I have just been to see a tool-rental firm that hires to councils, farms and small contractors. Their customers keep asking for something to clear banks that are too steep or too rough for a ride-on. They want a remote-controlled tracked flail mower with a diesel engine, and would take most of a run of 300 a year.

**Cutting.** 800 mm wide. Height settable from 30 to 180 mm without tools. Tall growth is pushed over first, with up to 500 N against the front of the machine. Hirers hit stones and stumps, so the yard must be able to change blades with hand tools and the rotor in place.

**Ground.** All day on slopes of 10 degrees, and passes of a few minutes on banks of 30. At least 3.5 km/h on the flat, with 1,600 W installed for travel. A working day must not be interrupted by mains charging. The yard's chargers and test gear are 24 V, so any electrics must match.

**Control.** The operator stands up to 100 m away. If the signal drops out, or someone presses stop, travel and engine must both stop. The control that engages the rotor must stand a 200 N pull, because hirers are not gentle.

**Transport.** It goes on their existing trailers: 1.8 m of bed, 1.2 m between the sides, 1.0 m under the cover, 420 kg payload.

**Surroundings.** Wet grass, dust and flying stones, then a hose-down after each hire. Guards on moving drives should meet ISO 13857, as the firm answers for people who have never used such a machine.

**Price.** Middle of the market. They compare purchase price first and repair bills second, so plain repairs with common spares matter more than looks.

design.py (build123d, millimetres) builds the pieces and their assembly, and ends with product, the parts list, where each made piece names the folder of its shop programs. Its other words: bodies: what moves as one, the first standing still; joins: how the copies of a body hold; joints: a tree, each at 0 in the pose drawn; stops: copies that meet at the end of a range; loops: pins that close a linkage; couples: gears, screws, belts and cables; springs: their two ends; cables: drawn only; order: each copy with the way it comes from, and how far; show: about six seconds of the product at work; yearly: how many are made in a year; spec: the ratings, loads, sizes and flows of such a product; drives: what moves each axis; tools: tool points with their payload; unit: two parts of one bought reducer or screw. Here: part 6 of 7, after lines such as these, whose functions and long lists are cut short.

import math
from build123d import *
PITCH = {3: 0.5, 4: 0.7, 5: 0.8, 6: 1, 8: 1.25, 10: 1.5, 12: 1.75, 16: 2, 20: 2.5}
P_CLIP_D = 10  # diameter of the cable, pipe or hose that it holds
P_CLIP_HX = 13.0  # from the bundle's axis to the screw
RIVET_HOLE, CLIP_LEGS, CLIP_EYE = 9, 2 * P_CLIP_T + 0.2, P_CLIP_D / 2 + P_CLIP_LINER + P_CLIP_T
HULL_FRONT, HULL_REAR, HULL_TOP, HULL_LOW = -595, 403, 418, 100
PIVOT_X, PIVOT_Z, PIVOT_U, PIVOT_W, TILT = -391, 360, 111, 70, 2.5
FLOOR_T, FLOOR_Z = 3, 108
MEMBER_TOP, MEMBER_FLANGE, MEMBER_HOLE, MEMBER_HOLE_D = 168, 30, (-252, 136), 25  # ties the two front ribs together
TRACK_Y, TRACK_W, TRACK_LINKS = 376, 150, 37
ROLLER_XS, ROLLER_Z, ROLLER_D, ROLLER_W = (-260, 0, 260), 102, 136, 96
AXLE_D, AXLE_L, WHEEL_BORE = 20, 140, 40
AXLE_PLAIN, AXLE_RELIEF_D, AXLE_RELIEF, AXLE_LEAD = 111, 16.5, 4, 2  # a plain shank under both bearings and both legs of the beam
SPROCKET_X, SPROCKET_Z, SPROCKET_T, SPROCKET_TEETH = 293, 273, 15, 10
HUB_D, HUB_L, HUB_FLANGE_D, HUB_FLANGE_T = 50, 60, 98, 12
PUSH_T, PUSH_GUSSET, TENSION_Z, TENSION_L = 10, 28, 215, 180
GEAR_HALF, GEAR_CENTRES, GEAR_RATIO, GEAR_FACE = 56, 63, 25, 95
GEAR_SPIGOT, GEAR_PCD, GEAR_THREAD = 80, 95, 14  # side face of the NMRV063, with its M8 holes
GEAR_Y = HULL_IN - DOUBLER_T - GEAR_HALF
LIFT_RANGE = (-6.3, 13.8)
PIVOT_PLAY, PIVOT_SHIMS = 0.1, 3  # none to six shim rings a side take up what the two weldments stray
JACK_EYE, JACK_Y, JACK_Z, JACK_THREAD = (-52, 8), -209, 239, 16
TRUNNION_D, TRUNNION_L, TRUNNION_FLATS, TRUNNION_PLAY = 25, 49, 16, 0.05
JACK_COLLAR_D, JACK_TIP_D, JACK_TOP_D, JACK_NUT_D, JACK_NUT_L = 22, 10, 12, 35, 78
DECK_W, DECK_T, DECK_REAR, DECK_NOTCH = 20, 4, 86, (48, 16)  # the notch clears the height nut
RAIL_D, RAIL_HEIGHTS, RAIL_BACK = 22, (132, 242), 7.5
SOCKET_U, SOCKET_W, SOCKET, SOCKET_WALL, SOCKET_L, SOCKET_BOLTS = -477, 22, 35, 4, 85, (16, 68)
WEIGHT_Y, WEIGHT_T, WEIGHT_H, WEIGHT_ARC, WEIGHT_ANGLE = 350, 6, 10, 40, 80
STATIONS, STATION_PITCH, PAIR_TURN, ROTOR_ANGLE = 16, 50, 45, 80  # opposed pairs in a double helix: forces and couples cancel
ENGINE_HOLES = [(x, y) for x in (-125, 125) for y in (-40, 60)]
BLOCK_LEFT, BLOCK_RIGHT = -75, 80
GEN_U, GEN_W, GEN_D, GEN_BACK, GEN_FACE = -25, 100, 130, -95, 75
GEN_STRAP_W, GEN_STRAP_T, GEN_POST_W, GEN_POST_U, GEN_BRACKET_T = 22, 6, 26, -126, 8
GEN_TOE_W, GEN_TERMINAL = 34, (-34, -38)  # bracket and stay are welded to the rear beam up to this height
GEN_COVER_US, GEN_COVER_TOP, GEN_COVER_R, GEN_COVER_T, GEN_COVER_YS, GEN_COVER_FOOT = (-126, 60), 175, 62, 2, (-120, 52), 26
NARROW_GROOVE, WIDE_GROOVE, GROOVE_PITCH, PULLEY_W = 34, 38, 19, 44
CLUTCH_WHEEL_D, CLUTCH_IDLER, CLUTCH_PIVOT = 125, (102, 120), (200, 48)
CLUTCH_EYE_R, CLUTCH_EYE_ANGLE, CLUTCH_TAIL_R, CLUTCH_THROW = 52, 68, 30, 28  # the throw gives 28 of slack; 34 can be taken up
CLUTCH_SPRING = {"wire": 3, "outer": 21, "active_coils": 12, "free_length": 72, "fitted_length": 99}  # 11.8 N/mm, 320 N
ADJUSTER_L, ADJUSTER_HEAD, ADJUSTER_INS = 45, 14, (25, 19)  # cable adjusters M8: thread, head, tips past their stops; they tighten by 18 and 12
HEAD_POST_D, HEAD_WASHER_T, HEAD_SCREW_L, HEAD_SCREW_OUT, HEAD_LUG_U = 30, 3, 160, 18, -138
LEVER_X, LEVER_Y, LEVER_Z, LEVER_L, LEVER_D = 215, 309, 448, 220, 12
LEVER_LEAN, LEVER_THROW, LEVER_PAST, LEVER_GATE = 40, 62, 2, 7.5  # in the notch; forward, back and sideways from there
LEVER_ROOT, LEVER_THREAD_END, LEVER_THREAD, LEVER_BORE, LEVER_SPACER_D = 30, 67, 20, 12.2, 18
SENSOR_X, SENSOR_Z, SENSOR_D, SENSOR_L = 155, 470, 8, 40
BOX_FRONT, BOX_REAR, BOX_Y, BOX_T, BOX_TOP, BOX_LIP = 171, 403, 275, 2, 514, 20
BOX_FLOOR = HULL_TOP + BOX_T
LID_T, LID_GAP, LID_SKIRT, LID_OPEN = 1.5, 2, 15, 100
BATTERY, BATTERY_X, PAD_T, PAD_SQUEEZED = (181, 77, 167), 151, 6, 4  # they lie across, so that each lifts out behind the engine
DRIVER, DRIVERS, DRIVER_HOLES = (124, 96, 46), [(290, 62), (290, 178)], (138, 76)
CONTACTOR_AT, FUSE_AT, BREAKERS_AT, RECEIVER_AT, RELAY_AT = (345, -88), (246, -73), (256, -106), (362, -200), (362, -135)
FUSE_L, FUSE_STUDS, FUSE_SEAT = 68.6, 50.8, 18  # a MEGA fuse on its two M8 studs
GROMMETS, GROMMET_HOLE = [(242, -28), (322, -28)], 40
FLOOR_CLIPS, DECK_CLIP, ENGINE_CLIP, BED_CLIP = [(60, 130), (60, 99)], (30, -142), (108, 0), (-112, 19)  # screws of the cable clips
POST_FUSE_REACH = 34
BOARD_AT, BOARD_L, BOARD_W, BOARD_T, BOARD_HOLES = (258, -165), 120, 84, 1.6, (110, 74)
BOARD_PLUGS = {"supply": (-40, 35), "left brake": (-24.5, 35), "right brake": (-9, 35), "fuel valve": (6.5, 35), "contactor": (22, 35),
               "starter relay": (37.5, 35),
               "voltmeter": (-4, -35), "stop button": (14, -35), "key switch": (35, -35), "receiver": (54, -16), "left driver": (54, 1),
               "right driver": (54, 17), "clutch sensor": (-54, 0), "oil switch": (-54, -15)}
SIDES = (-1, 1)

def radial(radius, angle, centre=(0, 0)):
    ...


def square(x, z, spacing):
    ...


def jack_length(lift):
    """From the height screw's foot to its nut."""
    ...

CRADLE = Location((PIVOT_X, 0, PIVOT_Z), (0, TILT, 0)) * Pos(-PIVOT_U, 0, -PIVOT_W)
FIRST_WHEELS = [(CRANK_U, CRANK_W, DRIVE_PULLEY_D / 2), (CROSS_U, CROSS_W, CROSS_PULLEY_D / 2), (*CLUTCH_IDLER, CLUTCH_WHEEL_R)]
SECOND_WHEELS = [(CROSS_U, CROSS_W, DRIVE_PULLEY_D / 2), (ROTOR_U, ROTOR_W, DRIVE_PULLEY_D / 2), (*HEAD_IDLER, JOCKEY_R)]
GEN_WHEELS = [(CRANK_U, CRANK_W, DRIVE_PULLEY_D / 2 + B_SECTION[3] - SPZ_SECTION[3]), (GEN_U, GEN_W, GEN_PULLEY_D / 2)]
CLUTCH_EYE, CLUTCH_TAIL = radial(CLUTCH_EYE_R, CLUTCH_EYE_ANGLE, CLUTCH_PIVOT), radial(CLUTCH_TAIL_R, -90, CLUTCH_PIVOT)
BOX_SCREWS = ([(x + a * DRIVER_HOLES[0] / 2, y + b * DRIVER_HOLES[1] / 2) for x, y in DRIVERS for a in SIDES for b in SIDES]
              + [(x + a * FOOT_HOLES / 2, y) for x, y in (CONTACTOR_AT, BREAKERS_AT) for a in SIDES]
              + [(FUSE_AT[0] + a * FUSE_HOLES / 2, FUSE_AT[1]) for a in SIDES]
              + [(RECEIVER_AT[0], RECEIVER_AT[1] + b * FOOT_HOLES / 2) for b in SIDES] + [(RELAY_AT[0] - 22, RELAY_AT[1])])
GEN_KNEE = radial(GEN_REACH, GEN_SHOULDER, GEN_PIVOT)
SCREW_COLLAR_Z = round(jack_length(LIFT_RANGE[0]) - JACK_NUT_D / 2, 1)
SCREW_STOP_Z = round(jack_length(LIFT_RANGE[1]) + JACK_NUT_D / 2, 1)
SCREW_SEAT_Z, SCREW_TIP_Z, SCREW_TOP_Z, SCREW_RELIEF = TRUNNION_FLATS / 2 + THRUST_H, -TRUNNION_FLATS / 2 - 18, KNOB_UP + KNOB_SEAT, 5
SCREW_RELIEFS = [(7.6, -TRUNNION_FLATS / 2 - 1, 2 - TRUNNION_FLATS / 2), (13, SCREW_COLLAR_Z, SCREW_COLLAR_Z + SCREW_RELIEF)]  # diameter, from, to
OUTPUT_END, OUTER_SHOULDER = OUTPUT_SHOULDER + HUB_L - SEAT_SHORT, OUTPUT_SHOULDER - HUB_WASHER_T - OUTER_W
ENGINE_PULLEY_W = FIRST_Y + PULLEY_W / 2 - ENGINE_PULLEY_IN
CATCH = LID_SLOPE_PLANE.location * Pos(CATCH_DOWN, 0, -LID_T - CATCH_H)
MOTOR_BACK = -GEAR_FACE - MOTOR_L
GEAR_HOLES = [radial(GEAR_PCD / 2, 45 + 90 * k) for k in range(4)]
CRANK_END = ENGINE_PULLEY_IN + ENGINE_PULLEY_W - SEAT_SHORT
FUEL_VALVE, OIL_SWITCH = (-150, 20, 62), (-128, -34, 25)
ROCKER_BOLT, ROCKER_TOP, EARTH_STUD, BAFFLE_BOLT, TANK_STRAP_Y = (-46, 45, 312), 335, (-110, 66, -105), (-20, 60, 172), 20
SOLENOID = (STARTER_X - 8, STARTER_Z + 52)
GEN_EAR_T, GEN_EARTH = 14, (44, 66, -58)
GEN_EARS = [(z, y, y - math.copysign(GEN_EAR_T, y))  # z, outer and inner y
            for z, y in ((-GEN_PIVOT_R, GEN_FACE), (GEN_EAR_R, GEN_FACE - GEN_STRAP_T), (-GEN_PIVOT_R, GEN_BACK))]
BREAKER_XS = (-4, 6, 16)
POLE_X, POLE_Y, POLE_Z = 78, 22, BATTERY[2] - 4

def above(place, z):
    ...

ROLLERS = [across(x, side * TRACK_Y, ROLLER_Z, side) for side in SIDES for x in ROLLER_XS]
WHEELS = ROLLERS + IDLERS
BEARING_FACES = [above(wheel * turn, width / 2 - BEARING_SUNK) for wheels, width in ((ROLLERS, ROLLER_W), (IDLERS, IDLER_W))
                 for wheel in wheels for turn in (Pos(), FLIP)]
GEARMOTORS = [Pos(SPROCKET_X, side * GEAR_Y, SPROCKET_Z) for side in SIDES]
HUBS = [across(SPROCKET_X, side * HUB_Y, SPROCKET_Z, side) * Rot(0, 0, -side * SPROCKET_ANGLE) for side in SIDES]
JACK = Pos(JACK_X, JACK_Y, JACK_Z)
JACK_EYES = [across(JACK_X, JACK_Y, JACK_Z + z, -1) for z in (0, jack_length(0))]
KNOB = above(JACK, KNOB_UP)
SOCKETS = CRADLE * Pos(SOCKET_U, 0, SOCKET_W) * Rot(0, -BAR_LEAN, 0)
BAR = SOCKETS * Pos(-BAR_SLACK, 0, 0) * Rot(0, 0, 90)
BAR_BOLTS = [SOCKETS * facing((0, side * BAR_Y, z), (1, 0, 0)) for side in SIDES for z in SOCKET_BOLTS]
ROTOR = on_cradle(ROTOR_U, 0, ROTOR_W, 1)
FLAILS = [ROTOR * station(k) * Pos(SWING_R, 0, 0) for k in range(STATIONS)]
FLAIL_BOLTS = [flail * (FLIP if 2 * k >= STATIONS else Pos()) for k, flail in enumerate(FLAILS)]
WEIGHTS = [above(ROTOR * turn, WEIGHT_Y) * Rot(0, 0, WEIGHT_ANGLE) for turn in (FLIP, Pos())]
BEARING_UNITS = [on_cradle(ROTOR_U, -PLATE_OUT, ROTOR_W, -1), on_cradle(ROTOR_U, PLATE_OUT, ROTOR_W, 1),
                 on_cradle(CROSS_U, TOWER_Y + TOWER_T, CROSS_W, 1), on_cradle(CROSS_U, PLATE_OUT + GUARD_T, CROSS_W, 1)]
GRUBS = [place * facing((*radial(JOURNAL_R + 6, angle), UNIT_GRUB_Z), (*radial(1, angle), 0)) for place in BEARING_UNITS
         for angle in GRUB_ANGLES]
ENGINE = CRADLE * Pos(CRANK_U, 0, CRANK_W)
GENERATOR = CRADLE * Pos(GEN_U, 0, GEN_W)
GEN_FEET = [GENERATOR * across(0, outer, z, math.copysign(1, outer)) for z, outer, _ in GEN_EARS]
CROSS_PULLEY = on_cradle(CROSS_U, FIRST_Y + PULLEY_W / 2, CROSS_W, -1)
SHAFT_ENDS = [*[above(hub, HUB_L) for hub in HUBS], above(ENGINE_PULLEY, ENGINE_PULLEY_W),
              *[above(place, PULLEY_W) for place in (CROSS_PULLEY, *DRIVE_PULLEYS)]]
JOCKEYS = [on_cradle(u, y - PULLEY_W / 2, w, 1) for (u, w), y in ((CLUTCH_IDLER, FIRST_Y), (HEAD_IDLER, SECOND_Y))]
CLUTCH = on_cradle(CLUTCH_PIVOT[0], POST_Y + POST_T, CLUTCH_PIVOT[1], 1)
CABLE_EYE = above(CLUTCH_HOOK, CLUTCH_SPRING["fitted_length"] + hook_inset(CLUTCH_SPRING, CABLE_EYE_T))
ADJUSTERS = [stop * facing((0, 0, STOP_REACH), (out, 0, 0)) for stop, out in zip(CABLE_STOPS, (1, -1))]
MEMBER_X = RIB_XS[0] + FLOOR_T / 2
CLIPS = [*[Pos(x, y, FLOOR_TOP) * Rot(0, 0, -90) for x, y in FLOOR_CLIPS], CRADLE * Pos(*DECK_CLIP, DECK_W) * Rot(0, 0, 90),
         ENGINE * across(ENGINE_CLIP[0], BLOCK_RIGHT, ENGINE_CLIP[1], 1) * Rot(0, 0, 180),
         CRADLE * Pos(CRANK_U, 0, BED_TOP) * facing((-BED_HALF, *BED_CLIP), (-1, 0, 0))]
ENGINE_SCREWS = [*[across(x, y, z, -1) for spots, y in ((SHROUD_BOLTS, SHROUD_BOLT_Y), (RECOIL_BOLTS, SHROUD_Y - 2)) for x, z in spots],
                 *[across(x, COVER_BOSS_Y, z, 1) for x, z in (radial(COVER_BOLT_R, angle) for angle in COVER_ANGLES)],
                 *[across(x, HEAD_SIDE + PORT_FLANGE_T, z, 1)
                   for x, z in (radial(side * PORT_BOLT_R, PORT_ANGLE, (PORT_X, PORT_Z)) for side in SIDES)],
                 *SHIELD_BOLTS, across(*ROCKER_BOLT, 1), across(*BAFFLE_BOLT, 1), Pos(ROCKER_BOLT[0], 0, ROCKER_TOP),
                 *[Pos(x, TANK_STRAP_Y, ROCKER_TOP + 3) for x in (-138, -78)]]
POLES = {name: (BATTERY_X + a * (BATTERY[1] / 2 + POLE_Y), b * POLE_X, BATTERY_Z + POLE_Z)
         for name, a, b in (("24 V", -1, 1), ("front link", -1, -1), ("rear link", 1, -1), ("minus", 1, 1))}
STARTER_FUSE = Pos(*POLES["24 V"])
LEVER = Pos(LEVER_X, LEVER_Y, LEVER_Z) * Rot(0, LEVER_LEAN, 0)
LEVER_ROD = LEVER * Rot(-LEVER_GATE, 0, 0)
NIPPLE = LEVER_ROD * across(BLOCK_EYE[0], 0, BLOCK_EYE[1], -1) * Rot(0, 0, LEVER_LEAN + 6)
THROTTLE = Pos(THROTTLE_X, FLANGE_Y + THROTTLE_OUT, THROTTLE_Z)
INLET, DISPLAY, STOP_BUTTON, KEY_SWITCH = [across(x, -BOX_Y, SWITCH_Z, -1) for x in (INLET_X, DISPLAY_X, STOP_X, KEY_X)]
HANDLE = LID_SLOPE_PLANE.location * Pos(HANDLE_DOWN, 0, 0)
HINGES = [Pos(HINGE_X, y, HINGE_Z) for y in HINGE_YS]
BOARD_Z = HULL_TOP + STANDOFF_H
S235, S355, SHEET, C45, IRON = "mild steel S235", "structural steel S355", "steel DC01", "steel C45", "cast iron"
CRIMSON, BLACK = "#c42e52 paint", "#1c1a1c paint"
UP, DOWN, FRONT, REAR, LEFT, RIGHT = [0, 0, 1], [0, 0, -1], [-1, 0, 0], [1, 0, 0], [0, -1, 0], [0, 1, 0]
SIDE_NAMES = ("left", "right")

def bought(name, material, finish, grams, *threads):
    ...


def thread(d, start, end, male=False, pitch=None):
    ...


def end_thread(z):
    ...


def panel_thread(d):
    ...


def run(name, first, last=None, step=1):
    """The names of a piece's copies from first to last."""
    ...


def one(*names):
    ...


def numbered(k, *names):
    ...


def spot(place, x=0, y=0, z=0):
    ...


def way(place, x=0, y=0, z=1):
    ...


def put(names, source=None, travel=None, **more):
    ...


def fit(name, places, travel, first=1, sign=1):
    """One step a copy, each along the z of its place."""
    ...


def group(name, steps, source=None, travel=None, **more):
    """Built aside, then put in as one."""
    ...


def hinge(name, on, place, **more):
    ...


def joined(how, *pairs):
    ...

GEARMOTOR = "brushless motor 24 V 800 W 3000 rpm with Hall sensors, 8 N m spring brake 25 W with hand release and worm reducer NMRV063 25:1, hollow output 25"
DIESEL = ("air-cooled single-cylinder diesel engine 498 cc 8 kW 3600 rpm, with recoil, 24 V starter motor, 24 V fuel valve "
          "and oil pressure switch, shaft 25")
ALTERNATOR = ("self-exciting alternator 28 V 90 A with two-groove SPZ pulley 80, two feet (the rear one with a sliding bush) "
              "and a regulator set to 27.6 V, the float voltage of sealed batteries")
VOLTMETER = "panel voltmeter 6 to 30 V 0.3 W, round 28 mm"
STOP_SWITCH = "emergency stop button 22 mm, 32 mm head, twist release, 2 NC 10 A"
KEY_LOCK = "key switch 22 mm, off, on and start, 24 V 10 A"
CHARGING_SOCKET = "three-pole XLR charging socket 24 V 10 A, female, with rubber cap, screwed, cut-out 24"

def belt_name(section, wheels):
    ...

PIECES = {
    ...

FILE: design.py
    "Track": bought(f"rubber track {TRACK_W} x 60 x {TRACK_LINKS} with steel cores and cords", "rubber", "#34302e rubber", 13500),
    "Engine belt": bought(belt_name("BX 17 x 11", FIRST_WHEELS), "rubber", "black rubber", 255),
    "Rotor belt": bought(belt_name("BX 17 x 11", SECOND_WHEELS), "rubber", "black rubber", 210),
    "Generator belt": bought(belt_name("XPZ 9.7 x 8", GEN_WHEELS) + ", cogged narrow wedge, one of a matched pair", "rubber", "black rubber", 65),

    "Reducer case": bought(GEARMOTOR, "aluminium A380", "#8a93a0 paint", 3600,
                           *[thread(8, (x, side * GEAR_HALF, z), (x, side * (GEAR_HALF - GEAR_THREAD), z)) for x, z in GEAR_HOLES
                             for side in SIDES]),
    "Output shaft": bought(GEARMOTOR, C45, "bright steel", 2100),
    "Motor stator": bought(GEARMOTOR, "aluminium", BLACK, 3700), "Motor rotor": bought(GEARMOTOR, "steel", "bright steel", 2000),
    "Motor brake": bought(GEARMOTOR, "steel", "zinc steel", 1400),
    "Engine block": bought(DIESEL, "cast aluminium", "aluminium", 22000,
                           thread(5, *[(ENGINE_CLIP[0], y, ENGINE_CLIP[1]) for y in (BLOCK_RIGHT, BLOCK_RIGHT - 12)])),
    "Crankshaft": bought(DIESEL, "forged steel", "bright steel", 16000, end_thread(CRANK_END)),
    "Fan shroud": bought(DIESEL, "pressed steel", CRIMSON, 1600), "Recoil starter": bought(DIESEL, "pressed steel", CRIMSON, 1300),
    "Starter grip": bought(DIESEL, "PP", "black plastic", 40), "Shroud screw": bought(DIESEL, "steel", "zinc steel", 4.5),
    "Fuel tank": bought(DIESEL, "pressed steel", CRIMSON, 1500), "Filler cap": bought(DIESEL, "PP", "black plastic", 50),
    "Fuel valve": bought(DIESEL, "steel", BLACK, 200), "Oil switch": bought(DIESEL, "steel", "zinc steel", 35),
    "Decompression lever": bought(DIESEL, "steel", CRIMSON, 20), "Air cleaner": bought(DIESEL, "pressed steel", BLACK, 1400),
    "Silencer": bought(DIESEL, "pressed steel", "#333136 paint", 2900), "Starter motor": bought(DIESEL, "steel", "zinc steel", 3000),
    "Silencer shield": bought(DIESEL, "pressed steel", "#333136 paint", 300), "Oil cap": bought(DIESEL, "pa6", "#e8761e plastic", 15),
    "Terminal boot": bought(DIESEL, "PVC", "#d0182c plastic", 5),
    "Generator body": bought(ALTERNATOR, "cast aluminium", "aluminium", 3900,
                             *[thread(8, (0, outer, z), (0, inner, z)) for z, outer, inner in GEN_EARS]),
    "Generator rotor": bought(ALTERNATOR, "steel", "bright steel", 2600),
    "Battery": bought("sealed lead-acid battery 12 V 20 Ah, 181 x 77 x 167", "ABS", "black plastic", 6000,
                      *[thread(5, (x, POLE_Y, POLE_Z), (x, POLE_Y, POLE_Z - 11)) for x in (-POLE_X, POLE_X)]),
    "Motor driver": bought("brushless motor driver 24 V 100 A, 150 A peak, Hall inputs", "aluminium", "aluminium", 750),
    "Contactor": bought("DC contactor 24 V coil 6 W, 200 A", "pa6", "black plastic", 380),
    "Fuse holder": bought("MEGA fuse holder 32 V, 110 x 32, two M8 studs 50.8 apart, with MEGA fuse 175 A", "pa6", "black plastic", 110),
    "Breaker block": bought("blade fuse block 32 V with an M5 feed stud, self-resetting breakers 20, 10 and 7.5 A and a 20 A charging diode",
                            "pa6", "black plastic", 70),

    "Starter fuse": bought("battery post fuse holder with MRBF fuse 200 A 58 V and cap", "pa6", "#d0182c plastic", 70),
    "Clutch sensor": bought("inductive sensor M8 x 1 x 40, 24 V 0.3 W, NPN, senses 2 mm, IP67, with 2 m lead", "brass", "nickel", 15,
                            thread(SENSOR_D, (0, 0, -1), (0, 0, -SENSOR_L + 6), male=True, pitch=1)),
    "Sensor nut": bought("hex lock nut M8x1, 12 across flats, 2.5 high", "brass", "nickel", 1.5,
                         thread(SENSOR_D, (0, 0, 0), (0, 0, 2.5), pitch=1)),
    "Box gasket": bought("self-adhesive frame gasket 224 x 543 x 2.4, closed-cell EPDM foam", "foam", "black rubber", 8),
    "Vent filter": bought("self-adhesive filter mat 104 x 52 x 6, class G3", "foam", "black rubber", 2),
    "Heat mat": bought("self-adhesive heat mat 280 x 82 x 3, glass fibre with aluminium face, for 500 deg C", "glass fibre felt", "aluminium", 30),
    "Battery pad": bought("self-adhesive pad 146 x 181 x 6, closed-cell EPDM foam", "foam", "black rubber", 25),
    "Receiver": bought("radio receiver 2.4 GHz, 6 channels, 5 V 0.3 W", "ABS", "black plastic", 30),
    "Starter relay": bought("relay 24 V coil 1.8 W, 40 A, with mounting tab", "pa6", "black plastic", 35),
    "Magnet aerial": bought("aerial 2.4 GHz on a magnet base, with coaxial lead", "ferrite magnet", "black plastic", 105),
    **{name: {**bought(f"rubber grommet for a {hole} mm hole, {hole} x {bore}, {panel} mm panel", "rubber", "black rubber", grams),
              "flexible": True}
       for name, hole, bore, panel, grams in (("Grommet", GROMMET_HOLE, 32, BOX_T, 7), ("Hull grommet", MEMBER_HOLE_D, 19, FLOOR_T, 4))},
    "Charging inlet": bought(CHARGING_SOCKET, "pa6", "black plastic", 20), "Inlet cap": bought(CHARGING_SOCKET, "rubber", "black rubber", 3),
    "Display body": bought(VOLTMETER, "pa6", "black plastic", 25, panel_thread(28)),
    "Display window": bought(VOLTMETER, "PC", "#2c3fa8 plastic", 2),
    "Display nut": bought("panel nut M28x1, 32 across flats", "pa6", "black plastic", 2, thread(28, (0, 0, 0), (0, 0, 2.5), pitch=1)),
    "Stop button body": bought(STOP_SWITCH, "pa6", "black plastic", 35, panel_thread(22)),
    "Stop button head": bought(STOP_SWITCH, "pa6", "#f03a48 plastic", 12),
    "Key switch body": bought(KEY_LOCK, "pa6", "black plastic", 45, panel_thread(22)),
    "Ignition key": bought(KEY_LOCK, "zinc alloy", "black plastic", 30),
    "Switch nut": bought("hex lock nut M22x1, 26 across flats, 2.5 high", "brass", "nickel", 4,
                         thread(22, (0, 0, 0), (0, 0, 2.5), pitch=1)),
}
PIECES["Height screw"]["threads"] = [thread(JACK_THREAD, (0, 0, SCREW_STOP_Z), (0, 0, SCREW_COLLAR_Z + SCREW_RELIEF), male=True),
                                     thread(JACK_TIP_D, (0, 0, SCREW_TIP_Z), (0, 0, SCREW_RELIEFS[0][1]), male=True)]
PIECES["Sprocket shaft"]["threads"] = [end_thread(OUTPUT_END)]
PIECES["Generator bracket"]["threads"] = [thread(8, (GEN_KNEE[0], 0, GEN_KNEE[1]), (GEN_KNEE[0], GEN_BRACKET_T, GEN_KNEE[1]))]
PIECES["Axle bolt"]["threads"] = [thread(AXLE_D, (0, 0, -AXLE_L), (0, 0, -AXLE_PLAIN - AXLE_RELIEF), male=True)]
PIECES["Height nut"]["threads"] = [thread(JACK_THREAD, (0, -JACK_NUT_D / 2, 0), (0, JACK_NUT_D / 2, 0))]
PIECES["Lever rod"]["threads"] = [thread(LEVER_D, (0, 0, LEVER_ROOT), (0, 0, LEVER_THREAD_END), male=True)]

WHEEL_COPIES = run("Roller", 1, 6) + run("Idler", 1, 2)
WHEEL_BODIES = [f"{side} {place} roller" for side in SIDE_NAMES for place in ("front", "middle", "rear")] + [f"{side} idler"
        for side in SIDE_NAMES]
GEARMOTOR_PARTS = ("Reducer case", "Output shaft", "Motor stator", "Motor rotor", "Motor brake")
ENGINE_PARTS = one("Engine block", "Fan shroud", "Recoil starter", "Starter grip", "Fuel tank", "Filler cap", "Decompression lever",
                   "Fuel valve", "Air cleaner", "Silencer", "Silencer shield", "Starter motor", "Terminal boot",
                   "Oil switch") + run("Oil cap", 1, 2) + run("Shroud screw", 1, len(ENGINE_SCREWS))


def end_keys(k):
    """The keys of the k-th shaft end."""
    return run("Sprocket key", 2 * k - 1, 2 * k) if k <= len(HUBS) else run("Key", k - len(HUBS))


def end_parts(k):
    return end_keys(k) + numbered(k, "End washer", "End bolt")


def counted(**counts):
    """All copies of these pieces, as Piece_name=count."""
    return [copy for name, count in counts.items() for copy in run(name.replace("_", " "), 1, count)]


BODIES = {
    "hull": one("Floor"),
    **{body: [copy, *run("Outer ring", 2 * k + 1, 2 * k + 2), *run("Circlip", 2 * k + 1, 2 * k + 2)]
       for k, (body, copy) in enumerate(zip(WHEEL_BODIES, WHEEL_COPIES))},
    **{f"{side} sprocket": numbered(k, "Output shaft", "Sprocket shaft", "Reducer key", "Shaft ring", "Hub washer", "Sprocket hub", "Sprocket")
       + end_parts(k) + run("Sprocket bolt", 4 * k - 3, 4 * k) for k, side in enumerate(SIDE_NAMES, 1)},
    **{f"{side} motor": numbered(k, "Motor rotor") for k, side in enumerate(SIDE_NAMES, 1)},
    "lift": one("Hood", "Left plate", "Right plate", "Rear beam", "Inner arm", "Generator deck", "Engine bed", "Bearing tower",
                "Generator bracket", "Generator stay", "Generator strap", "Knee bolt", "Guard back", "Clutch post", "Cable stop", "Head lug",
                "Guard nose", "Flap", "Flap strip", "Push bar", "Bearing cap",
                "Shaft tube flange", "Shaft tube", "Generator body", "Generator cover", "Generator end", "Generator guard",
                "Clutch sleeve", "Clutch bolt", "Clutch spring", "Return spring", "Spring lug", "Keeper bolt",
                "Belt keeper", "Jockey core", "Head idler post", "Head idler bolt", "Head idler washer", "Head idler screw", "Cable adjuster",
                "Engine guard band", "Engine guard face", "Rotor guard band", "Rotor guard face")
    + ENGINE_PARTS + numbered(2, "Washer", "Lock nut") + numbered(3, "Clip band", "Clip liner", "Clip screw", "Clip nut")
    + numbered(4, "Clip band", "Clip liner", "Clip screw", "Lock nut") + numbered(5, "Clip band", "Clip liner", "Clip screw")
    + run("Tension nut", 5, 6)
    + counted(Cradle_arm=2, Bar_socket=2, Pivot_bush=2, Top_panel=2, Panel_screw=8, Flap_bolt=5, Skid=2, Long_skid_tab=2, Short_skid_tab=4,
              Skid_bolt=6, Skid_nut=6, Push_rail=2, Bar_bolt=4, Bar_nut=4, Slot_cover=2, Bearing_housing=4, Rotor_bearing_bolt=8,
              Rotor_bearing_nut=8, Cross_bearing_bolt=8, Cross_bearing_nut=8, Engine_bolt=4, Engine_nut=4, Generator_bolt=3, Generator_belt=2,
              Cover_front_bolt=2, Cover_bolt=2, Generator_guard_bolt=2, Engine_belt=2, Rotor_belt=2, Guard_nose_bolt=2, Nose_nut=2,
              Guard_tail_bolt=2, Guard_tab=3, Rotor_guard_bolt=3, Panel_nut=8, Flap_nut=5, Cover_nut=3, Weld_nut=7, Rivet_nut=2,
              Adjuster_nut=2),
    "jack": one("Jack trunnion", "Thrust race", "Screw spring"),
    "height screw": one("Height screw", "Thrust washer", "Washer", "Lock nut", "Stop sleeve", "Star knob", "Spring pin"),
    "height nut": one("Height nut"),
    "crank": one("Crankshaft", "Engine pulley") + end_parts(3),
    "generator": one("Generator rotor"),
    "cross shaft": one("Cross shaft", "Cross pulley", "Drive pulley") + end_parts(4) + end_parts(5)
    + run("Bearing ring", 3, 4) + run("Grub screw", 5, 8),
    "rotor": one("Rotor tube", "Idle stub", "Drive stub") + ["Drive pulley-2"] + end_parts(6)
    + counted(Inner_disc=2, Wrap_disc=2, Balance_weight=2, Rotor_lug=2 * STATIONS, Flail_bush=STATIONS, Flail_bolt=STATIONS,
              Flail_nut=STATIONS, Bearing_ring=2, Grub_screw=4),
    **{f"blade {k}": [f"Blade-{k}"] for k in range(1, 2 * STATIONS + 1)},
    "clutch": one("Clutch arm", "Clutch hub", "Clutch bush", "Clutch idler post", "Clutch idler bolt", "Clutch core") + run("Lock nut", 3),
    "clutch idler": one("Clutch wheel"),
    "cable eye": one("Cable eye"),
    "head idler": one("Jockey wheel"),
    "lever": one("Rod end body", "Lever rod", "Cable block", "Rod nut", "Lever knob"),
    "cable nipple": one("Cable nipple"),
    "throttle": one("Throttle lever"),
    "stop button": one("Stop button head"),
    "lid": one("Lid", "Lid handle") + counted(Hinge_leaf=2, Handle_screw=2),
}

LEAD = PITCH[JACK_THREAD] / 360
SCREW_DOWN, SCREW_UP = [round((jack_length(0) - jack_length(lift)) / LEAD) for lift in LIFT_RANGE]
CABLE_PULL = (CLUTCH_EYE[0] - radial(CLUTCH_EYE_R, CLUTCH_EYE_ANGLE + CLUTCH_THROW, CLUTCH_PIVOT)[0]
              + CLUTCH_SPRING["fitted_length"] - CLUTCH_SPRING["free_length"])
UNLATCHED = dict(zip(("lever.lean", "lever.tilt"), (round(v, 2) for v in radial(LEVER_GATE, 180 - LEVER_LEAN))))
LATCHED = dict.fromkeys(UNLATCHED, 0)
JOINTS = [
    *[hinge(f"{side} sprocket", "hull", hub) for side, hub in zip(SIDE_NAMES, HUBS)],
    *[hinge(f"{side} motor", "hull", above(place, GEAR_CENTRES), axis=REAR) for side, place in zip(SIDE_NAMES, GEARMOTORS)],
    *[hinge(body, "hull", wheel) for body, wheel in zip(WHEEL_BODIES, WHEELS)],
    hinge("lift", "hull", Pos(PIVOT_X, 0, PIVOT_Z)),
    hinge("jack", "hull", JACK),
    hinge("height screw", "jack", KNOB, axis=UP, range=[SCREW_UP, SCREW_DOWN], holds_by=one("Screw spring", "Washer")),
    {"name": "height nut", "type": "slide", "on": "jack", "moves": "height nut", "at": spot(JACK_EYES[1]), "axis": UP},
    hinge("crank", "lift", ENGINE), hinge("generator", "lift", GENERATOR), hinge("cross shaft", "lift", CROSS_PULLEY),
    hinge("rotor", "lift", ROTOR),
    *[hinge(f"blade {k + 1}", "rotor", FLAILS[k // 2], slack=True, holds_by="load") for k in range(2 * STATIONS)],
    # Tilt and lean together take the rod sideways out of its notch; only then can it turn
    hinge("lever", "hull", LEVER, type="ball", axis=way(LEVER_ROD, 0, 1, 0), after=UNLATCHED, holds_by=["Lever quadrant-1", "Lever rod-1"],
          range={"tilt": [0, UNLATCHED["lever.tilt"]], "lean": [UNLATCHED["lever.lean"], 0], "turn": [-LEVER_THROW, LEVER_PAST]}),
    hinge("cable nipple", "lever", NIPPLE, axis=way(NIPPLE), slack=True),
    hinge("clutch", "lift", CLUTCH), hinge("clutch idler", "clutch", JOCKEYS[0]), hinge("head idler", "lift", JOCKEYS[1]),
    {"name": "cable eye", "type": "slide", "on": "lift", "moves": "cable eye", "at": spot(CABLE_EYE), "axis": way(CABLE_EYE), "slack": True},
    hinge("throttle", "hull", THROTTLE, range=[-50, 10], holds_by=["Throttle housing-1", "Throttle lever-1"]),
    {"name": "stop button", "type": "slide", "on": "hull", "moves": "stop button", "at": spot(STOP_BUTTON), "axis": RIGHT, "range": [0, 5],
     "holds_by": ["Stop button body-1", "Stop button head-1"]},
    hinge("lid", "hull", HINGES[0], axis=LEFT, range=[0, LID_OPEN], holds_by=one("Hinge base", "Hinge leaf")),
]

CLINCHED = {
    "Floor": counted(Strap_nut=2, Clip_nut=2) + run("Hull nut", 3, 4), "Box bearer": run("Hull nut", 1, 2),
    "Hood": counted(Panel_nut=8, Flap_nut=5), "Generator deck": run("Cover nut", 1, 3) + run("Clip nut", 3),
    "Guard nose": run("Nose nut", 1, 2), "Throttle bracket": run("Throttle nut", 1, 2), "Catch bracket": one("Catch nut"),
    "Control box": counted(Standoff=4, Tool_box_nut=4, Seam_nut=2, Inlet_nut=2, Box_nut=len(BOX_SCREWS)),
}
JOINS = (
    joined("weld", *[(plate, copy) for plate in one("Left side", "Right side") for copy in one("Floor", "Box bearer", "Cross member", "Jack beam")],
           one("Cross member", "Floor"), one("Battery tray", "Floor"), *[(lug, "Jack beam-1") for lug in run("Screw bracket", 1, 2)],
           *[(copy, side) for k, side in enumerate(one("Left side", "Right side"), 1)
             for copy in run("Rib", 3 * k - 2, 3 * k) + numbered(k, "Shelf", "Pivot cheek", "Reducer doubler")],
           *[(copy, f"Track beam-{k}") for k in (1, 2) for copy in run("Rib", 3 * k - 2, 3 * k) + numbered(k, "Tension lug", "Shelf")],
           *[(copy, f"Fork bridge-{k}") for k in (1, 2) for copy in run("Fork cheek", 2 * k - 1, 2 * k) + [f"Push arm-{k}"]],
           *[numbered(k, "Carrier lug", "Push arm") for k in (1, 2)],
           *[(plate, copy) for plate in one("Left plate", "Right plate") for copy in one("Hood", "Rear beam")], ("Hood-1", "Rear beam-1"),
           *[(arm, copy) for arm in run("Cradle arm", 1, 2) + one("Inner arm")
             for copy in one("Rear beam", "Engine bed")], one("Inner arm", "Generator deck"), ("Cradle arm-2", "Generator deck-1"),
           one("Generator deck", "Rear beam"), one("Bearing tower", "Rear beam"), one("Bearing tower", "Generator deck"),
           *[one(plate, base) for plate in ("Generator bracket", "Generator stay") for base in ("Generator deck", "Rear beam")],
           one("Clutch post", "Engine bed"), one("Cable stop", "Clutch post"),
           one("Head lug", "Right plate"), one("Bar socket", "Left plate"), ("Bar socket-2", "Right plate-1"),
           one("Spring lug", "Engine bed"), one("Guard nose", "Rear beam"), one("Clutch hub", "Clutch arm"), one("Belt keeper", "Engine guard band"),
           *[(copy, "Lever quadrant-1") for copy in ["Cable stop-2", *one("Sensor lug", "Throttle bracket")]],
           *[(lip, "Control box-1") for lip in run("Box lip", 1, 2)], one("Catch bracket", "Tool box"),
           *[(tab, f"Skid-{k}") for k in (1, 2) for tab in run("Short skid tab", k, 4, 2) + [f"Long skid tab-{k}"]],
           *[(nut, plate) for plate, first, last in (("Bar socket-1", 1, 2), ("Bar socket-2", 3, 4), ("Right plate-1", 5, 7),
                                                     ("Lever quadrant-1", 8, 9)) for nut in run("Weld nut", first, last)],
           *[(rail, "Push bar-1") for rail in run("Push rail", 1, 2)],
           *[(disc, stub) for k, stub in enumerate(one("Idle stub", "Drive stub"), 1) for disc in numbered(k, "Inner disc", "Wrap disc")],
           *[(copy, "Rotor tube-1") for copy in counted(Inner_disc=2, Wrap_disc=2, Balance_weight=2, Rotor_lug=2 * STATIONS)],
           one("Shaft tube", "Shaft tube flange"), one("Generator end", "Generator cover"), one("Engine guard face", "Engine guard band"),
           *[(copy, "Rotor guard band-1") for copy in one("Rotor guard face") + run("Guard tab", 1, 3)],
           *[(f"Hinge base-{k}", "Tool box-1") for k in (1, 2)], *[(f"Hinge leaf-{k}", "Lid-1") for k in (1, 2)],
           *[(copy, f"Cage hoop-{k}") for k in (1, 2) for copy in run("Cage tube", 1, 2) + run("Cage foot", 2 * k - 1, 2 * k)])
    + joined("press", *[(ring, copy) for k, copy in enumerate(WHEEL_COPIES) for ring in run("Outer ring", 2 * k + 1, 2 * k + 2)],
             *[numbered(k, *pair) for pair in (("Pivot bush", "Cradle arm"), ("Shaft ring", "Sprocket shaft")) for k in (1, 2)],
             one("Clutch bush", "Clutch hub"), one("Spring pin", "Height screw"), *[(nut, f"{sheet}-1") for sheet, nuts in CLINCHED.items() for nut in nuts])
    + joined("crimp", *[(nut, "Rear beam-1") for nut in run("Rivet nut", 1, 2)])
    + joined("glue", one("Battery pad", "Battery tray"),
             *[(copy, "Control box-1") for copy in one("Box gasket", "Heat mat") + run("Vent filter", 1, 2)])
    + joined("snap", one("Bearing cap", "Bearing housing")) + joined("magnet", one("Magnet aerial", "Right side"))
)


def wheel_steps(k):
    """A roller or idler with its bearings, sleeve, circlips, spacers and shims."""
    steps = [put(WHEEL_COPIES[k])]
    for n in (2 * k + 1, 2 * k + 2):
        out = way(BEARING_FACES[n - 1])
        steps += [put(numbered(n, "Inner ring", "Outer ring"), out, 30), put(f"Circlip-{n}", out, 15), put(f"Axle spacer-{n}", out, 15),
                  put(f"Axle shim-{n}", out, 5)]
        if n % 2:
            steps.append(put(f"Roller sleeve-{k + 1}" if k < len(ROLLERS) else f"Idler sleeve-{k + 1 - len(ROLLERS)}",
                             way(WHEELS[k], z=-1), ROLLER_W))
    return steps


def keyed_steps(k, copy, length, *further):
    """Keys and hub on the k-th shaft end."""
    end = SHAFT_ENDS[k - 1]
    return [*[put(key, way(end, out, 0, 0), 8) for key, out in zip(end_keys(k), (1, -1))], put(copy, path=[way(end, z=length), *further])]


def end_steps(k):
    out = way(SHAFT_ENDS[k - 1])
    return [put(f"End washer-{k}", out, 10), put(f"End bolt-{k}", out, 26)]


def hub_steps(k, copy, length, *further):
    return keyed_steps(k, copy, length, *further) + end_steps(k)


def side_steps(k, out):
    """The running gear of one side."""
    idler, shim = len(ROLLERS) + k - 1, len(BEARING_FACES) + 2 * k
    return [
        *group(f"gearmotor {k}", [put(numbered(k, *GEARMOTOR_PARTS))], path=[[0, -out[1] * 175, 0], [-260, 0, 0], [0, 0, 300]]),
        put(f"Bearing carrier-{k}", out, 10), put(run("Reducer bolt", 4 * k - 3, 4 * k), out, 35),
        *group(f"sprocket shaft {k}", [put(f"Sprocket shaft-{k}"), put(numbered(k, "Shaft ring", "Carrier ring"), out, 80),
                                       put(f"Reducer key-{k}", way(HUBS[k - 1], 1, 0, 0), 8)], out, 180),
        put(f"Carrier circlip-{k}", out, 65), put(f"Hub washer-{k}", out, 65), *keyed_steps(k, f"Sprocket hub-{k}", HUB_L + 5),
        *group(f"idler carrier {k}", [put(f"Fork bridge-{k}"), put(run("Fork cheek", 2 * k - 1, 2 * k), FRONT, 40),
                                      put(f"Push arm-{k}", DOWN, 60), put(f"Carrier lug-{k}", REAR, 20),
                                      *group(WHEEL_BODIES[idler], wheel_steps(idler), FRONT, 130)], DOWN, 180),
        put(run("Axle shim", shim - 1, shim), DOWN, 80),
        *[step for n in range(3 * k - 3, 3 * k) for step in group(WHEEL_BODIES[n], wheel_steps(n), DOWN, 110)],
        put(run("Axle nut", 3 * k - 2, 3 * k) + [f"Axle nut-{idler + 1}"], DOWN, 80),
        put(run("Axle bolt", 3 * k - 2, 3 * k) + [f"Axle bolt-{idler + 1}"], out, AXLE_L + 5),
    ]


def track_steps(k, out):
    """With the idler right back, the track is laid round idler, rollers and the loose sprocket; that is then lifted on its pilot and bolted."""
    return [put(f"Sprocket-{k}", path=[[0, out[1] * (SPROCKET_T + 1), 0], [0, 0, 16], [0, out[1] * 60, 0]]),
            put(run("Tension nut", 2 * k - 1, 2 * k) + [f"Lug nut-{k}"], UP, 40), put(f"Track-{k}", in_place="wound"),
            put(run("Sprocket bolt", 4 * k - 3, 4 * k), out, 30), *end_steps(k),
            put(f"Tension screw-{k}", REAR, TENSION_L + 5)]


def flail_steps(k):
    out, bolt = way(FLAILS[k - 1], 1, 0, 0), FLAIL_BOLTS[k - 1]
    return [*group(f"flail {k}", [put(f"Flail bush-{k}"), put(f"Blade-{2 * k - 1}", LEFT, 10), put(f"Blade-{2 * k}", RIGHT, 10)], out, 45),
            put(f"Flail bolt-{k}", way(bolt), 36), put(f"Flail nut-{k}", way(bolt, z=-1), 15)]


def unit_steps(k):
    return [put(numbered(k, "Bearing housing", "Bearing ring"), way(BEARING_UNITS[k - 1]), 95)]


CRADLE_UP, CRADLE_DOWN, CRADLE_REAR, CRADLE_FRONT = way(CRADLE), way(CRADLE, z=-1), way(CRADLE, 1, 0, 0), way(CRADLE, -1, 0, 0)
HULL_STEPS = [
    put("Floor-1"), put(CLINCHED["Floor"], DOWN, 10),
    *[step for k, side, out, inward in ((1, "Left side-1", LEFT, RIGHT), (2, "Right side-1", RIGHT, LEFT))
      for step in group(f"side {k}", [put(side), put(numbered(k, "Reducer doubler", "Pivot cheek"), inward, 20)], out, 40)],
    put(one("Battery tray", "Cross member"), UP, 320),
    *group("jack beam", [put("Jack beam-1"), put(run("Screw bracket", 1, 2), UP, 20)], UP, 320),
    *group("bearer", [put("Box bearer-1"), put(CLINCHED["Box bearer"], DOWN, 30)], UP, 40),
    *[step for k, out in ((1, LEFT), (2, RIGHT))
      for step in (put(run("Rib", 3 * k - 2, 3 * k), out, 20), put(f"Shelf-{k}", out, 50), put(f"Track beam-{k}", out, 20))],
    put(run("Tension lug", 1, 2), UP, 20), put("Hull grommet-1", REAR, 15), put("Jack trunnion-1", RIGHT, TRUNNION_L + 5),
    put(one("Thrust race", "Thrust washer"), UP, 20),
    put("Battery pad-1", path=[[0, 0, 30], [-150, 0, 0], [0, 0, 300]]),
    *[put(numbered(k, "Clip band", "Clip liner"), UP, 20) for k in (1, 2)], put(run("Clip screw", 1, 2), UP, 15),
]
# The welded rotor is straightened, its journals are ground between centres, and with its flails on it is balanced to G16 by the weights
ROTOR_STEPS = [
    put("Rotor tube-1"),
    *[step for k, stub, out, inward in ((1, "Idle stub-1", LEFT, RIGHT), (2, "Drive stub-1", RIGHT, LEFT))
      for step in group(f"stub {k}", [put(stub), put(f"Inner disc-{k}", inward, 20), put(f"Wrap disc-{k}", out, 130)], out, 115)],
    *[put(run("Rotor lug", 2 * k - 1, 2 * k), way(flail, 1, 0, 0), 20) for k, flail in enumerate(FLAILS, 1)],
    *[put(f"Balance weight-{k}", way(place, *radial(1, WEIGHT_ARC / 2), 0), 20) for k, place in enumerate(WEIGHTS, 1)],
    *[step for k in range(1, STATIONS + 1) for step in flail_steps(k)],
    put("Slot cover-1", LEFT, 60), put("Slot cover-2", RIGHT, 110),
]
HEAD_STEPS = [
    put("Hood-1"), put(run("Panel nut", 1, 8), CRADLE_DOWN, 200), put(run("Flap nut", 1, 5), CRADLE_REAR, 10),
    put("Rear beam-1", CRADLE_REAR, 20), put("Left plate-1", LEFT, 20), put("Right plate-1", RIGHT, 20),
    put(run("Cradle arm", 1, 2) + one("Inner arm"), CRADLE_REAR, 20),
    *group("deck", [put("Generator deck-1"), put(CLINCHED["Generator deck"], CRADLE_DOWN, 10)], CRADLE_UP, 60),
    put("Engine bed-1", CRADLE_UP, 60),
    put(one("Bearing tower", "Generator bracket", "Generator stay", "Clutch post", "Spring lug"), CRADLE_UP, 50),
    *group("guard nose", [put("Guard nose-1"), put(CLINCHED["Guard nose"], CRADLE_REAR, 10)], CRADLE_UP, 50),
    put("Cable stop-1", CRADLE_REAR, 20), put(["Head lug-1", "Bar socket-2"], RIGHT, 20), put("Bar socket-1", LEFT, 20),
    put(run("Weld nut", 1, 4), way(BAR_BOLTS[0]), 15), put(run("Weld nut", 5, 7), LEFT, 15), put(run("Rivet nut", 1, 2), CRADLE_UP, 20),
    put("Pivot bush-1", LEFT, 15), put("Pivot bush-2", RIGHT, 15),
    put("Height nut-1", LEFT, JACK_NUT_L + 5), put("Height screw-1", DOWN, 150), put("Stop sleeve-1", UP, 90), put("Star knob-1", UP, 30),
    put("Spring pin-1", REAR, 35),
    put("Flap-1", CRADLE_FRONT, 20), put("Flap strip-1", CRADLE_FRONT, 20), put(run("Flap bolt", 1, 5), CRADLE_FRONT, 20),
    put("Head idler bolt-1", path=[[0, -130, 0], way(CRADLE, z=-320)]), put("Head idler washer-1", RIGHT, 110),
    put("Head idler post-1", RIGHT, 110), put(one("Jockey core", "Jockey wheel"), RIGHT, 65), put("Lock nut-4", RIGHT, 20),
    put(run("Tension nut", 5, 6), RIGHT, 30), put("Head idler screw-1", CRADLE_REAR, HEAD_SCREW_L),
    *group("rotor", ROTOR_STEPS, CRADLE_DOWN, 350),
    put(run("Rotor bearing bolt", 1, 4), LEFT, 20), put(run("Rotor bearing bolt", 5, 8), RIGHT, 20), *unit_steps(1), *unit_steps(2),
    put(run("Rotor bearing nut", 1, 4), LEFT, 20), put(run("Rotor bearing nut", 5, 8), RIGHT, 20),
    *fit("Grub screw", GRUBS[:4], 8), put("Bearing cap-1", LEFT, 30),
    *[step for k, out, inward in ((1, LEFT, RIGHT), (2, RIGHT, LEFT)) for step in (
        put(run("Skid bolt", 3 * k - 2, 3 * k), path=[[0, inward[1] * 26, 0], [0, 0, -250]]),
        *group(f"skid {k}", [put(f"Skid-{k}"), put(run("Short skid tab", k, 4, 2) + [f"Long skid tab-{k}"], out, 60)], out, 65),
        put(run("Skid nut", 3 * k - 2, 3 * k), out, 20))],
    put(run("Top panel", 1, 2), CRADLE_UP, 20), put(run("Panel screw", 1, 8), CRADLE_UP, 20),
    *group("push bar", [put("Push bar-1"),
                        *[put(rail, path=[way(BAR, z=-z - 30)]) for rail, z in zip(run("Push rail", 1, 2)[::-1], RAIL_HEIGHTS[::-1])]],
           way(SOCKETS), SOCKET_L + 10),
    put(run("Bar nut", 1, 4), way(BAR_BOLTS[0]), 15), put(run("Bar bolt", 1, 4), way(BAR_BOLTS[0]), 30),
    put(numbered(5, "Clip band", "Clip liner"), CRADLE_FRONT, 20), put("Clip screw-5", CRADLE_FRONT, 15),
    put(one("Generator body", "Generator rotor"), path=[way(CRADLE, 90, 0, 0), way(CRADLE, z=200)]),
    put("Generator strap-1", CRADLE_UP, 60), put("Knee bolt-1", LEFT, 20), *fit("Generator bolt", GEN_FEET, 22),
    put(numbered(3, "Clip band", "Clip liner"), CRADLE_UP, 20), put("Clip screw-3", CRADLE_UP, 15),
    *group("generator cover", [put("Generator cover-1"), put("Generator end-1", LEFT, 10)], CRADLE_UP, 170),
    put(counted(Cover_front_bolt=2, Cover_bolt=2), CRADLE_UP, 22),
    *group("clutch", [put("Clutch arm-1"), put("Clutch hub-1", RIGHT, 20), put("Clutch bush-1", RIGHT, 30), put("Clutch sleeve-1", LEFT, 30),
                      put("Clutch idler post-1", LEFT, 10), put(one("Clutch core", "Clutch wheel"), LEFT, 10),
                      put("Clutch idler bolt-1", LEFT, 85), put("Lock nut-3", RIGHT, 20)], CRADLE_UP, 150),
    put("Washer-2", RIGHT, 10), put("Clutch bolt-1", path=[[0, 52, 0], way(CRADLE, z=100)]), put("Lock nut-2", LEFT, 20),
    put(run("Adjuster nut", 1, 2), CRADLE_UP, 30), put("Cable adjuster-1", CRADLE_REAR, ADJUSTER_L),
]
DRIVE_STEPS = [
    *[put(f"Pivot shim-{k}", UP, 150) for k in range(1, 2 * PIVOT_SHIMS + 1)],
    put("Pivot sleeve-1", RIGHT, 20), put("Pivot washer-1", RIGHT, 10), put("Pivot bolt-1", path=[[0, 35.5, 0], way(CRADLE, z=300)]),
    put("Pivot sleeve-2", LEFT, 20), put("Pivot washer-2", LEFT, 10),
    put("Pivot bolt-2", path=[[0, -35.5, 0], way(CRADLE, -70, 0, 0), way(CRADLE, z=300)]),
    *[put(copy, DOWN, 90) for copy in one("Screw spring", "Washer", "Lock nut")],
    *group("engine", [put(ENGINE_PARTS + one("Crankshaft")), put(numbered(4, "Clip band", "Clip liner"), RIGHT, 20),
                      put("Clip screw-4", RIGHT, 15), *hub_steps(3, "Engine pulley-1", ENGINE_PULLEY_W + 5)], CRADLE_UP, 300),
    *[put(f"Engine nut-{k}", path=[[0, 140 - y, 0], *([way(CRADLE, 10, 0, 0)] if x > 0 else []), way(CRADLE, z=300)])
      for k, (x, y) in enumerate(ENGINE_HOLES, 1)],
    put(run("Engine bolt", 1, 4), CRADLE_DOWN, 40),
    put(run("Generator belt", 1, 2), in_place="wound"),
    put("Generator guard-1", path=[way(CRADLE, z=15), [0, 35, 0], way(CRADLE, z=300)]),
    put(run("Generator guard bolt", 1, 2), path=[way(CRADLE, z=300), [0, 40, 0], way(CRADLE, z=300)]),
    put(numbered(3, "Bearing housing", "Bearing ring"), CRADLE_UP, 120), put(run("Cross bearing bolt", 1, 4), LEFT, 45),
    put(run("Cross bearing nut", 1, 4), RIGHT, 20),
    *group("shaft tube", [put("Shaft tube flange-1"), put("Shaft tube-1", LEFT, 10)], CRADLE_UP, 120),
    put("Guard back-1", RIGHT, 60), *unit_steps(4),
    *[put(f"Cross bearing bolt-{k}", path=[[0, -45, 0], way(CRADLE, x, 0, 0), way(CRADLE, z=200)])
      for k, (x, _) in enumerate(square(0, 0, 40), 5)],
    put(run("Cross bearing nut", 5, 8), RIGHT, 20),
    put("Cross shaft-1", RIGHT, 340), *fit("Grub screw", GRUBS[4:], 8, first=5),
    *hub_steps(4, "Cross pulley-1", PULLEY_W + 0.5, way(CRADLE, z=200)), *hub_steps(5, "Drive pulley-1", PULLEY_W + 2),
    *hub_steps(6, "Drive pulley-2", PULLEY_W + 2),
    put(counted(Engine_belt=2, Rotor_belt=2), in_place="wound"), put("Keeper bolt-1", path=[[0, 52, 0], way(CRADLE, z=200)]),
    put("Return spring-1", path=[[0, 24, 0], way(CRADLE, z=300)]), put("Cable eye-1", RIGHT, 30), put("Clutch spring-1", RIGHT, 30),
    *group("engine guard", [put("Engine guard band-1"), put(one("Engine guard face"), RIGHT, 10), put("Belt keeper-1", LEFT, 60)],
           CRADLE_UP, 330),
    put(run("Guard nose bolt", 1, 2), CRADLE_FRONT, 15), put(run("Guard tail bolt", 1, 2), CRADLE_UP, 15),
    *group("rotor guard", [put("Rotor guard band-1"), put("Rotor guard face-1", RIGHT, 10), put(run("Guard tab", 1, 3), LEFT, 40)], RIGHT,
           112), put(run("Rotor guard bolt", 1, 3), RIGHT, 20),
]
BATTERY_STEPS = [
    *group("rear battery", [put("Battery-2"), put(run("Pole bolt", 3, 4), UP, 15)], path=[[0, 0, 30], [-BATTERY[1], 0, 0], [0, 0, 700]]),
    put("Battery-1", UP, 700), put("Battery strap-1", path=[[0, 0, 200], [-15, 0, 0], [0, 0, 500]]), put(run("Strap bolt", 1, 2), UP, 15),
    put("Starter fuse-1", UP, 700), put(run("Pole bolt", 1, 2), UP, 15),
]

LEVER_STEPS = [
    put("Lever quadrant-1"), put(run("Weld nut", 8, 9) + ["Cable stop-2", "Sensor lug-1"], LEFT, 40),
    *group("throttle bracket", [put("Throttle bracket-1"), put(CLINCHED["Throttle bracket"], LEFT, 20)], RIGHT, 20),
    put(run("Sensor nut", 1, 2), LEFT, 40), put("Clutch sensor-1", FRONT, 60),
    put("Lever spacer-1", LEFT, 60), put(one("Rod end body", "Rod end ball"), LEFT, 40), put("Lever washer-1", RIGHT, 10),
    put("Lever bolt-1", RIGHT, 70), put("Lever nut-1", LEFT, 25),
    *[put(copy, way(NIPPLE), 50) for copy in one("Cable block", "Rod nut", "Cable nipple")],
    put("Lever rod-1", way(LEVER_ROD), 110), put("Lever knob-1", way(LEVER_ROD), 25),
    put(run("Adjuster nut", 3, 4), LEFT, 45), put("Cable adjuster-2", FRONT, ADJUSTER_L),
    put(one("Throttle housing", "Throttle lever"), RIGHT, 10), put(run("Throttle screw", 1, 2), RIGHT, 15),
]
CONTROL_STEPS = [
    *group("control box", [put("Control box-1"), put(run("Standoff", 1, 4) + run("Box nut", 1, len(BOX_SCREWS)), DOWN, 15),
                           put(run("Inlet nut", 1, 2), RIGHT, 10), put(run("Seam nut", 1, 2), REAR, 30),
                           *[put(run("Tool box nut", k, k + 1), path=[[0, 0, -10], [way_in, 0, 0], [0, 0, 40]])
                             for k, way_in in ((1, 40), (3, -40))],
                           put(run("Box lip", 1, 2), UP, 10), put(run("Grommet", 1, 2), UP, 110),
                           put(run("Vent filter", 1, 2) + one("Heat mat"), path=[[20, 0, 0], [0, 0, 110]]),
                           put("Drip strip-1", FRONT, 10), put(run("Seam screw", 1, 2), FRONT, 10)], UP, 20),
    put(run("Box bolt", 1, 4), UP, 15),
    put(one("Control board", "Contactor", "Fuse holder", "Breaker block", "Receiver", "Starter relay") + run("Motor driver", 1, 2), UP, 100),
    put(run("Board screw", 1, 4) + run("Box screw", 1, len(BOX_SCREWS)), UP, 10),
    put(one("Charging inlet", "Inlet cap"), LEFT, 25), put(run("Inlet screw", 1, 2), LEFT, 10),
    put(one("Display body", "Display window"), LEFT, 40),
    put(one("Stop button body", "Stop button head"), LEFT, 45), put(one("Key switch body", "Ignition key"), LEFT, 45),
    put(one("Display nut") + run("Switch nut", 1, 2), path=[[0, 45, 0], [-20, 0, 0], [0, 0, 100]]),
    put("Box gasket-1", UP, 10), put(run("Gasket washer", 1, 4), UP, 10),
    *group("tool box", [put("Tool box-1"), *group("catch", [put("Catch bracket-1"), put("Catch nut-1", way(CATCH, z=-1), 10)], UP, 40),
                        put("Lid catch-1", way(CATCH), 10), put("Catch screw-1", way(CATCH), 12)], UP, 10),
    put(run("Tool box bolt", 1, 4), UP, 15),
    *[put(numbered(k, "Hinge base", "Hinge leaf"), FRONT, 10) for k in (1, 2)],
    *group("lid", [put("Lid-1"), put("Lid handle-1", way(HANDLE), 10), put(run("Handle screw", 1, 2), way(HANDLE, z=-1), 12)], UP, 60),
    *group("clutch lever", LEVER_STEPS, RIGHT, 80),
    put(run("Quadrant bolt", 1, 2), DOWN, 18), put("Magnet aerial-1", UP, 10),
    *group("cage", [put("Cage hoop-1"), put(run("Cage tube", 1, 2), RIGHT, 20), put("Cage hoop-2", RIGHT, 20),
                    put(run("Cage foot", 1, 4), DOWN, 10)], UP, 420),
    *[put(run("Cage bolt", k, k + 1), path=[[0, 0, 30], [0, y, 0], [0, 0, 500]]) for k, y in ((1, -50), (3, 50))],
    put(run("Cage nut", 1, 4), DOWN, 20), *track_steps(1, LEFT), *track_steps(2, RIGHT),
]


def cable(d, colour, *points):
    """A cable through points on the hull, or (body, point) on another body."""
    points = [point if isinstance(point[0], str) else ("hull", list(point)) for point in points]
    spots = [Vector(point) for _, point in points]
    ways = [(spots[min(k + 1, len(spots) - 1)] - spots[max(k - 1, 0)]).normalized() for k in range(len(spots))]
    return {"d": d, "finish": f"{colour} rubber",
            "through": [[body, point, [round(v, 3) for v in heading]] for (body, point), heading in zip(points, ways)]}


def at_cradle(u, y, w):
    return "lift", spot(CRADLE, u, y, w)


def at_engine(x, y, z):
    return "lift", spot(ENGINE, x, y, z)


def at_board(name):
    x, y = BOARD_PLUGS[name]
    return BOARD_AT[0] + x, BOARD_AT[1] + y, BOARD_Z + BOARD_T + 10


def over(point, rise):
    return point[0], point[1], point[2] + rise


def through_grommet(k, dx, dy):
    """Upward through one of the grommets in the box's floor."""
    return [(GROMMETS[k][0] + dx, GROMMETS[k][1] + dy, z) for z in (HULL_TOP - 22, HULL_TOP + 20)]


def at_driver(k, x):
    return DRIVERS[k][0] + x, DRIVERS[k][1] - DRIVER[1] / 2 + 9, BOX_FLOOR + DRIVER[2] + 10


POST_STUD = spot(STARTER_FUSE, 0, POST_FUSE_REACH, 30)
BOARD_FUSE, INLET_FUSE, RELAY_FUSE = [(BREAKERS_AT[0] + x, BREAKERS_AT[1] - 12, BOX_FLOOR + 16) for x in BREAKER_XS]
BREAKER_FEED = (BREAKERS_AT[0] - 18, BREAKERS_AT[1], BOX_FLOOR + 26)
FUSE_IN, FUSE_OUT = [(FUSE_AT[0] + side * FUSE_STUDS / 2, FUSE_AT[1], BOX_FLOOR + 34) for side in SIDES]
CONTACTOR_IN, CONTACTOR_OUT = [(CONTACTOR_AT[0] + side * 12, CONTACTOR_AT[1], BOX_FLOOR + 64) for side in SIDES]
RELAY_TOP, RECEIVER_TOP = (*RELAY_AT, BOX_FLOOR + 28), (*RECEIVER_AT, BOX_FLOOR + 16)
MOTOR_BOX_X, MOTOR_BOX_Z = SPROCKET_X + MOTOR_BACK + 45, SPROCKET_Z


def along_hull(z):
    """From under the cradle's pivot through the cross member, along the foot of the left wall, and up beside the batteries."""
    return [(-366, -150, z + 70), (-346, -190, z + 24), (-320, -238, z + 2), *[(MEMBER_X + dx, MEMBER_HOLE[0], z) for dx in (-22, 18)], (-190, -263, z),
            (-20, -263, z), (50, -235, z + 5), (120, -170, z + 35),
            (175, -140, z + 110), (205, -118, z + 195)]


def through_clip(k, sign=1):
    return [("lift" if k >= len(FLOOR_CLIPS) else "hull", spot(CLIPS[k], -P_CLIP_HX, sign * y, CLIP_EYE)) for y in (16, -16)]


def at_adjuster(k, z):
    """On an adjuster's axis, so far from its tip."""
    return ("lift", "hull")[k], spot(ADJUSTERS[k], z=z - ADJUSTER_INS[k])


VALVE_SLEEVE = [at_engine(-176, -108, -76), *through_clip(4, -1), at_cradle(142, -132, -32)]
VALVE_LEAD = [*VALVE_SLEEVE, *along_hull(141), (218, -36, 362), *through_grommet(0, -5, 10), (236, -50, 485), (246, -105, 480)]
SHEATH_SEAT = ADJUSTER_L + 4
# The sheath's bow is long enough for the highest cut
CLUTCH_SHEATH = [at_adjuster(1, SHEATH_SEAT), at_adjuster(1, SHEATH_SEAT + 14), (80, 298, 495), (62, 268, 508), (46, 230, 524), (28, 190, 502),
                 (16, 174, 448), (-6, 182, 394), at_adjuster(0, SHEATH_SEAT + 30), at_adjuster(0, SHEATH_SEAT)]


# Supply and electrics
#   24 V rail: two 12 V 20 Ah batteries in series, never tapped between them. All that leaves them goes through the 200 A fuse on the
#     plus pole. The 90 A alternator floats them at 27.6 V and carries the rated load of 83 A; its own earth lead goes to the engine,
#     and the engine's to the minus pole. The inlet charges them through a 10 A breaker and a diode, so its contacts are dead.
#   Traction: 25 mm2 leads go through a 175 A fuse and a 200 A contactor to two 100 A drivers. Each feeds its 800 W motor (40 A rated,
#     75 A for the minutes of a 30 degree bank) through a 3 x 10 mm2 cable; a seven-core cable carries the Hall sensors to the driver
#     and the brake's coil on to the board.
#   Starter, 24 V, 100 A for seconds: 25 mm2 from the pole's fuse; its solenoid is fed through a 20 A breaker and the starter relay.
#     These leads and the earth lead are clipped to the floor beside the batteries and rise to the engine in a bow, which has the slack
#     for every cutting height; none comes within 50 of the silencer.
#   24 V control rail, 3 A: from a 7.5 A breaker to the board, and through its 5 A fuse and the key switch to converter, voltmeter,
#     clutch sensor and coils.
#   5 V rail, 0.5 A: from the board's converter, for its processor and the receiver.
#   Board outputs, each on a keyed plug: contactor coil 0.25 A, two brakes 1.04 A each, fuel valve 0.5 A, starter relay 0.08 A;
#     speed and direction to each driver. Inputs: five receiver channels, the key's start contact, the stop button, battery volts,
#     the clutch sensor, the oil pressure switch. After any stop, fuel valve and starter stay off until the sensor has seen the clutch
#     lever at "off". Fuel valve and oil switch share a four-core lead, which is sleeved and clipped where it leaves the cradle.
#   Three things each cut all these coils, so that the contactor drops, the brakes close and the engine loses its fuel: the stop button
#     in their feed; the main processor, by a switch in each return; and a second processor, by a switch in the feed. Both processors
#     read the receiver and stop on the radio's stop or on loss of signal, and each reads back the other's switches, so a shorted
#     transistor or lead is found and bars the next start. The second also stops the engine when its oil pressure fails on a bank.
CABLES = [
    cable(10, "black", POLES["front link"], (105, -78, 300), (BATTERY_X, -78, 306), (197, -78, 300), POLES["rear link"]),
    cable(10, "red", POST_STUD, (112, 112, 330), (165, 85, 335), (222, 5, 352), *through_grommet(0, 0, -9), (232, -54, 470), FUSE_IN),
    cable(5, "red", FUSE_IN, (224, -92, 464), BREAKER_FEED),
    cable(10, "red", FUSE_OUT, (298, -80, 482), CONTACTOR_IN),
    cable(10, "red", CONTACTOR_OUT, (355, -45, 492), (340, -5, 484), at_driver(0, 40)),
    cable(10, "red", at_driver(0, 40), (330, 80, 490), at_driver(1, 40)),
    cable(10, "black", POLES["minus"], (220, 72, 308), (240, 25, 340), (248, -15, 368), *through_grommet(0, 6, 7), (262, -5, 474),
          at_driver(0, -15)),
    cable(10, "black", at_driver(0, -15), (275, 80, 490), at_driver(1, -15)),
    *[cable(d, "black", (MOTOR_BOX_X + dx, side * (GEAR_Y - 22), MOTOR_BOX_Z), (MOTOR_BOX_X + dx + 15, side * 145, MOTOR_BOX_Z - 5),
            (200 + dx, side * 122, 305 - dx), (290 + dx, side * 60 - 28, 350),
            *through_grommet(1, gx, side * gy), *top, at_driver(k, tx))
      for k, side in enumerate(SIDES)
      for d, dx, gx, gy, tx, top in ((12, -10, -5, 7, 5, [(305, -8, 480), (298, 60, 497)][:k + 1]),
                                     (6, 12, 9, 5, 24, [(320, -8, 482), (314, 60, 497)][:k + 1]))],
    cable(10, "red", ("lift", spot(GENERATOR, GEN_TERMINAL[0], GEN_BACK - 12, GEN_TERMINAL[1])),
          at_cradle(GEN_U + GEN_TERMINAL[0] + 4, GEN_COVER_YS[0] - 1, DECK_W + 20), at_cradle(-28, -146, 30), *through_clip(2), at_cradle(88, -157, 29),
          at_cradle(110, -156, -25), *along_hull(132), (224, -52, 360), *through_grommet(0, -8, 1), (252, -54, 476), FUSE_OUT),
    cable(10, "black", ("lift", spot(GENERATOR, *GEN_EARTH)), at_cradle(70, GEN_EARTH[1], 36), at_cradle(150, GEN_EARTH[1], 42),
          at_engine(*EARTH_STUD)),
    cable(5, "black", at_engine(FUEL_VALVE[0] - 2, FUEL_VALVE[1] - 20, FUEL_VALVE[2] + 20), at_engine(-185, -25, 55),
          at_engine(-192, -66, -14), *VALVE_LEAD, at_board("fuel valve")),
    cable(P_CLIP_D, "black", *VALVE_SLEEVE),
    cable(3, "black", at_engine(OIL_SWITCH[0] - 30, *OIL_SWITCH[1:]), at_engine(-176, -44, 18), at_engine(-190, -68, -18), *VALVE_LEAD,
          (222, -150, 470), over(at_board("oil switch"), 18), at_board("oil switch")),
    cable(7, "black", *[at_engine(*p) for p in ((42, 8, 330), (66, 4, 330), (62, -32, 318), (10, -58, 304), (-60, -56, 304), (-93, -56, 300))]),  # leak-off hose
    cable(10, "red", POST_STUD, (108, 130, 314), (124, 128, 262), (120, 116, 170), (100, 112, 128), *through_clip(1), (24, 104, 135),
          (24, 34, 170), (24, 6, 222), (18, 52, 268), at_engine(175, 100, -85), at_engine(134, 92, -48), *through_clip(3, -1), at_engine(136, 94, 48),
          at_engine(158, 86, 98), at_engine(SOLENOID[0], 66, SOLENOID[1]), at_engine(SOLENOID[0], 52, SOLENOID[1])),
    cable(10, "black", POLES["minus"], (212, 112, 276), (204, 136, 232), (160, 143, 150), (105, 143, 122), *through_clip(0), (12, 132, 138),
          (8, 60, 165), (8, -18, 205), (10, -10, 268), at_engine(178, 56, -104), at_engine(150, 66, -112), at_engine(ENGINE_HOLES[3][0] + 11, 60, -132)),
